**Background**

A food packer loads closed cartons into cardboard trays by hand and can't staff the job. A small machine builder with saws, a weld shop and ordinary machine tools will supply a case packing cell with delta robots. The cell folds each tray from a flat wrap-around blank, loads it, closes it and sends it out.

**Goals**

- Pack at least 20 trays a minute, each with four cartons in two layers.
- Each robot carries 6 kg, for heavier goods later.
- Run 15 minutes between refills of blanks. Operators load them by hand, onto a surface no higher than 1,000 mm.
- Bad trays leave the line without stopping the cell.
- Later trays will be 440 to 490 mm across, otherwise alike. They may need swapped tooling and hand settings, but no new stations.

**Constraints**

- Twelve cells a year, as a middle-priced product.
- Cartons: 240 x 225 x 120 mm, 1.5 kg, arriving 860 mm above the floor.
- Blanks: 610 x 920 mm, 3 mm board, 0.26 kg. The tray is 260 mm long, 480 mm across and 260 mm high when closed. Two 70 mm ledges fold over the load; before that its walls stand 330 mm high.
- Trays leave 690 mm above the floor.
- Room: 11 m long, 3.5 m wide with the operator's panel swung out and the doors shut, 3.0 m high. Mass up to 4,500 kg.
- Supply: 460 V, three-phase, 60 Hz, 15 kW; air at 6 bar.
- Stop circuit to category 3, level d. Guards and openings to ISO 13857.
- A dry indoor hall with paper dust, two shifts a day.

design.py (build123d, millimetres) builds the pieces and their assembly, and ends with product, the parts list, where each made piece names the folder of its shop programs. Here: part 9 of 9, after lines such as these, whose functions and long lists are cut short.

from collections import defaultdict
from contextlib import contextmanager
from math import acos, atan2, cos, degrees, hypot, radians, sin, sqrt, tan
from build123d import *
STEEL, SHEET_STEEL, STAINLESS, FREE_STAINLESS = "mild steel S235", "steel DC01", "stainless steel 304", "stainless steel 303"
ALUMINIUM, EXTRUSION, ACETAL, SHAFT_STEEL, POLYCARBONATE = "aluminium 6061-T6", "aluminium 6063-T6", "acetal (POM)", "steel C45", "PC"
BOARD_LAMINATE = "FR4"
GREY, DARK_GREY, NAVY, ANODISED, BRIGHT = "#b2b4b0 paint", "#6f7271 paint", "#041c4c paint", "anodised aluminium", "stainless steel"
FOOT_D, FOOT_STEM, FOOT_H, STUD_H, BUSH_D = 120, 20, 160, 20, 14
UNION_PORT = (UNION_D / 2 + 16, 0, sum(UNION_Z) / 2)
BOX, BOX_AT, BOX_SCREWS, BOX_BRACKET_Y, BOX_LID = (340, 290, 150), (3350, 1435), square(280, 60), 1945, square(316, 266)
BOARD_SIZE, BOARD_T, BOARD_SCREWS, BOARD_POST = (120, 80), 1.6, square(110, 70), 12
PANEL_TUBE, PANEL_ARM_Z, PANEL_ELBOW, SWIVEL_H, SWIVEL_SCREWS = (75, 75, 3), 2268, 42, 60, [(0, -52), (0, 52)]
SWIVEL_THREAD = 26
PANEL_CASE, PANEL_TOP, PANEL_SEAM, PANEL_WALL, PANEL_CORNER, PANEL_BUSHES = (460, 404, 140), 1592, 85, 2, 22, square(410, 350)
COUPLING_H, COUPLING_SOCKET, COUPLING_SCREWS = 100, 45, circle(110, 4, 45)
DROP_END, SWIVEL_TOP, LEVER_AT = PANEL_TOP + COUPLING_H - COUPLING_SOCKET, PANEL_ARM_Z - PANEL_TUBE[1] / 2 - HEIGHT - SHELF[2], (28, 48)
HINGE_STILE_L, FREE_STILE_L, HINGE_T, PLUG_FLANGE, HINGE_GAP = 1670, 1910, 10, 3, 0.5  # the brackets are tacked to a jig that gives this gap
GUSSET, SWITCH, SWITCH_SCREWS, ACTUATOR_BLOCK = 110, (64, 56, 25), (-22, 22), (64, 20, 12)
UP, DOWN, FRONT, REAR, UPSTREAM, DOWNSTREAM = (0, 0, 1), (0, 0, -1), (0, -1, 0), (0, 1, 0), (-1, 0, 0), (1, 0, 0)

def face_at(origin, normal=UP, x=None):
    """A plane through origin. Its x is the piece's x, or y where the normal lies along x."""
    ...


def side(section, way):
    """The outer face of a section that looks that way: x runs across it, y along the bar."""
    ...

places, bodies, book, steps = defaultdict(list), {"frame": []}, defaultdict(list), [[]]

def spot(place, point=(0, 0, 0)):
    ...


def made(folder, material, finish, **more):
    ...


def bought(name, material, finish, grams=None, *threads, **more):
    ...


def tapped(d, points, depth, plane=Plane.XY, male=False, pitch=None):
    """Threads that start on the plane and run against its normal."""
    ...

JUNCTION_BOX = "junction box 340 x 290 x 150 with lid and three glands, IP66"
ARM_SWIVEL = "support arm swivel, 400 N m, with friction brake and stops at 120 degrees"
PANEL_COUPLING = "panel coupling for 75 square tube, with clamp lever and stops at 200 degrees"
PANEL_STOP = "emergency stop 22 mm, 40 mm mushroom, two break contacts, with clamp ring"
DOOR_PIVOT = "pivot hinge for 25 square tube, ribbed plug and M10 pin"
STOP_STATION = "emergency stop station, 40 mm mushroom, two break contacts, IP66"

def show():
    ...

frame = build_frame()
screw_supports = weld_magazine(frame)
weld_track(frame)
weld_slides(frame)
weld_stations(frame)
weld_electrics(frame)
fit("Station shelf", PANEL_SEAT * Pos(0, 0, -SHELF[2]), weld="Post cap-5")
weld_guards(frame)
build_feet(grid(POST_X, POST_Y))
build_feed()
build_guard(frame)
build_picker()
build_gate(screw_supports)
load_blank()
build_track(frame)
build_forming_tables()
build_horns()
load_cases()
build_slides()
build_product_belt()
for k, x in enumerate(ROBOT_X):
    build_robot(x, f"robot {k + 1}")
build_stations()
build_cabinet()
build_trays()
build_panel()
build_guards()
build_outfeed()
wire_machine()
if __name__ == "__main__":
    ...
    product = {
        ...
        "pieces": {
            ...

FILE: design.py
            "Junction box": bought(JUNCTION_BOX, "aluminium", "#9a9d9b paint", 2600, tapped(5, BOX_LID, 14, Plane.XY.offset(BOX[2] - 4)), tapped(3, BOARD_SCREWS, 9, Plane.XY.offset(3 + BOARD_POST))),
            "Junction box lid": bought(JUNCTION_BOX, "aluminium", "#9a9d9b paint", 1000),
            "Valve driver board": made("valve_driver_board", BOARD_LAMINATE, "green plastic"),
            "Sensor box": bought("fieldbus sensor box 24 V, eight M12 inputs, IP67", "zinc", "nickel", 420),
            "Swivel foot": bought(ARM_SWIVEL, "aluminium", "#d4d5d1 paint", 480),
            "Swivel head": bought(ARM_SWIVEL, "aluminium", "#d4d5d1 paint", 560, tapped(6, SWIVEL_SCREWS, SWIVEL_THREAD, Plane.XY.offset(SWIVEL_TOP))),
            "Panel arm": made("panel_arm", STEEL, GREY),
            "Crush sleeve": bought("spacer tube 13 x 6.6, 75 long", "steel", GREY, 57),
            "Panel elbow": bought("weld elbow for 75 square tube", "steel", GREY, 450),
            "Panel drop": made("panel_drop", STEEL, GREY),
            "Coupling socket": bought(PANEL_COUPLING, "aluminium", "#d4d5d1 paint", 560, tapped(6, [LEVER_AT], 14, side((PANEL_TUBE[0] + 8.4,) * 2, UPSTREAM))),
            "Clamp lever": bought("clamp lever 60 with M6 x 12 stud", "PA6-GF30", "black plastic", 25, tapped(6, [(0, 0)], 12, male=True)),
            "Coupling flange": bought(PANEL_COUPLING, "aluminium", "#d4d5d1 paint", 640, tapped(6, [(x, -y) for x, y in COUPLING_SCREWS], 12, face_at((0, 0, 0), DOWN))),
            "Panel hood": made("panel_hood", SHEET_STEEL, GREY),
            "Panel tub": made("panel_tub", SHEET_STEEL, GREY),
            "Panel grip": bought("recessed grip 170 x 40, clip fixing", "ABS", "#6f7271 plastic", 40),
            "Panel front": made("panel_front", SHEET_STEEL, GREY),
            "Panel back": made("panel_back", SHEET_STEEL, GREY),
            "Long weld bush": bought("weld bush 14 x 136, tapped M6", "steel", GREY, 160, tapped(6, [(0, 0)], 16, Plane.XY.offset(PANEL_CASE[2] - 2 * PANEL_WALL))),
            "Touch screen": bought("touch panel 15 inch, cut-out 346 x 256, 24 V 40 W, clip fixing, IP65", "aluminium", "#222322 plastic", 4200),
            "White button": bought("lit push button 22 mm, 24 V, one make contact, with clamp ring", "PC", "white plastic", 30),
            "Black button": bought("push button 22 mm, one make contact, with clamp ring", "PC", "black plastic", 30),
            "Panel stop collar": bought(PANEL_STOP, "PC", "#f2d21a plastic", 45),
            "Panel stop button": bought(PANEL_STOP, "PC", "#dc1e14 plastic", 35),
            "Mullion": made("mullion", STEEL, GREY),
            "Mullion tie": made("mullion_tie", STEEL, GREY),
            "Rear outrigger": made("rear_outrigger", STEEL, GREY),
            "Hinge bracket": made("hinge_bracket", STEEL, GREY),
            "Hinge stile": made("hinge_stile", STEEL, GREY),
            "Free stile": made("free_stile", STEEL, GREY),
            "Narrow door bar": made("narrow_door_bar", STEEL, GREY),
            "Wide door bar": made("wide_door_bar", STEEL, GREY),
            "Door gusset": made("door_gusset", STEEL, GREY),
            "Weld bush": bought("weld bush 14 x 20, tapped M6", "steel", GREY, 20, tapped(6, [(0, 0)], 16, Plane.XY.offset(STUD_H))),
            "Narrow pane": made("narrow_pane", POLYCARBONATE, "clear"),
            "Wide pane": made("wide_pane", POLYCARBONATE, "clear"),
            "Door pivot plug": bought(DOOR_PIVOT, "PA6-GF30", "white plastic", 14),
            "Door pivot pin": bought(DOOR_PIVOT, "stainless steel", BRIGHT, 22, tapped(10, [(0, 0)], HINGE_T, Plane.XY.offset(PLUG_FLANGE + HINGE_T), True)),
            "Door interlock": bought("coded safety interlock 24 V, two channels, magnetic latch 50 N", "PA6-GF30", "black plastic", 110),
            "Door actuator": bought("coded actuator with latch plate for the safety interlock, two M4 inserts", "PA6-GF30", "black plastic", 35, tapped(4, [(x, 0) for x in SWITCH_SCREWS], ACTUATOR_BLOCK[2], face_at((0, 0, 0), DOWN))),
            "Infeed pane": made("infeed_pane", POLYCARBONATE, "clear"),
            "Outfeed pane": made("outfeed_pane", POLYCARBONATE, "clear"),
            "Infeed panel": made("infeed_panel", SHEET_STEEL, GREY),
            "Outfeed skirt": made("outfeed_skirt", POLYCARBONATE, "clear"),
            "End panel": made("end_panel", STEEL, DARK_GREY),
            "Stop pad": made("stop_pad", STEEL, GREY),
            "Stop box base": bought(STOP_STATION, "PC", "black plastic", 120),
            "Stop box lid": bought(STOP_STATION, "PC", "#f2d21a plastic", 90),
            "Stop box button": bought(STOP_STATION, "PC", "#dc1e14 plastic", 35),
            "Button screw M4x10, thread lock": {"bought": "ISO7380 M4x10"},
            "Button screw M4x16": {"bought": "ISO7380 M4x16"},
            "Button screw M5x12, thread lock": {"bought": "ISO7380 M5x12"},
            "Button screw M6x12": {"bought": "ISO7380 M6x12"},
            "Button screw M6x16, thread lock": {"bought": "ISO7380 M6x16"},
            "Button screw M6x60": {"bought": "ISO7380 M6x60"},
            "Button screw M8x12": {"bought": "ISO7380 M8x12"},
            "Button screw M8x20": {"bought": "ISO7380 M8x20"},
            "Button screw M10x20": {"bought": "ISO7380 M10x20"},
            "Button screw M10x30": {"bought": "ISO7380 M10x30"},
            "Cap screw M3x8": {"bought": "ISO4762 M3x8"},
            "Cap screw M5x18, thread lock": {"bought": "ISO4762 M5x18"},
            "Cap screw M5x40": {"bought": "ISO4762 M5x40"},
            "Cap screw M6x25, thread lock": {"bought": "ISO4762 M6x25"},
            "Cap screw M6x40, thread lock": {"bought": "ISO4762 M6x40"},
            "Cap screw M6x70": {"bought": "ISO4762 M6x70"},
            "Cap screw M6x100, thread lock": {"bought": "ISO4762 M6x100"},
            "Cap screw M8x25": {"bought": "ISO4762 M8x25"},
            "Cap screw M8x120": {"bought": "ISO4762 M8x120"},
            "Cap screw M10x40": {"bought": "ISO4762 M10x40"},
            "Cap screw M10x65, thread lock": {"bought": "ISO4762 M10x65"},
            "Cap screw M12x25": {"bought": "ISO4762 M12x25"},
            "Cap screw M12x30": {"bought": "ISO4762 M12x30"},
            "Cap screw M16x140": {"bought": "ISO4762 M16x140"},
            "Set screw M6x6, thread lock": {"bought": "ISO4026 M6x6"},
            "Set screw M6x25, thread lock": {"bought": "ISO4026 M6x25"},
        },
        "bodies": bodies,
        **book,
        "order": steps[0],
        "show": show(),
        "spec": {
            "grams": 3400000,
            "volts": 460,
            "watts": 15000,
            "flows": [{"of": "air", "bar": 0.7, "in": spot(cup, (0, 0, -20)), "out": port, "bore": 5}  # vacuum, from the cups to the tube
                      for cup, port in zip(places["Suction cup fitting"][::2], [spot(places["Push-in fitting"][0], (0, 0, 15))] + [spot(union * Pos(*UNION_PORT), (-5, 0, 0)) for union in places["Rotary union stator"]])],
        },
    }
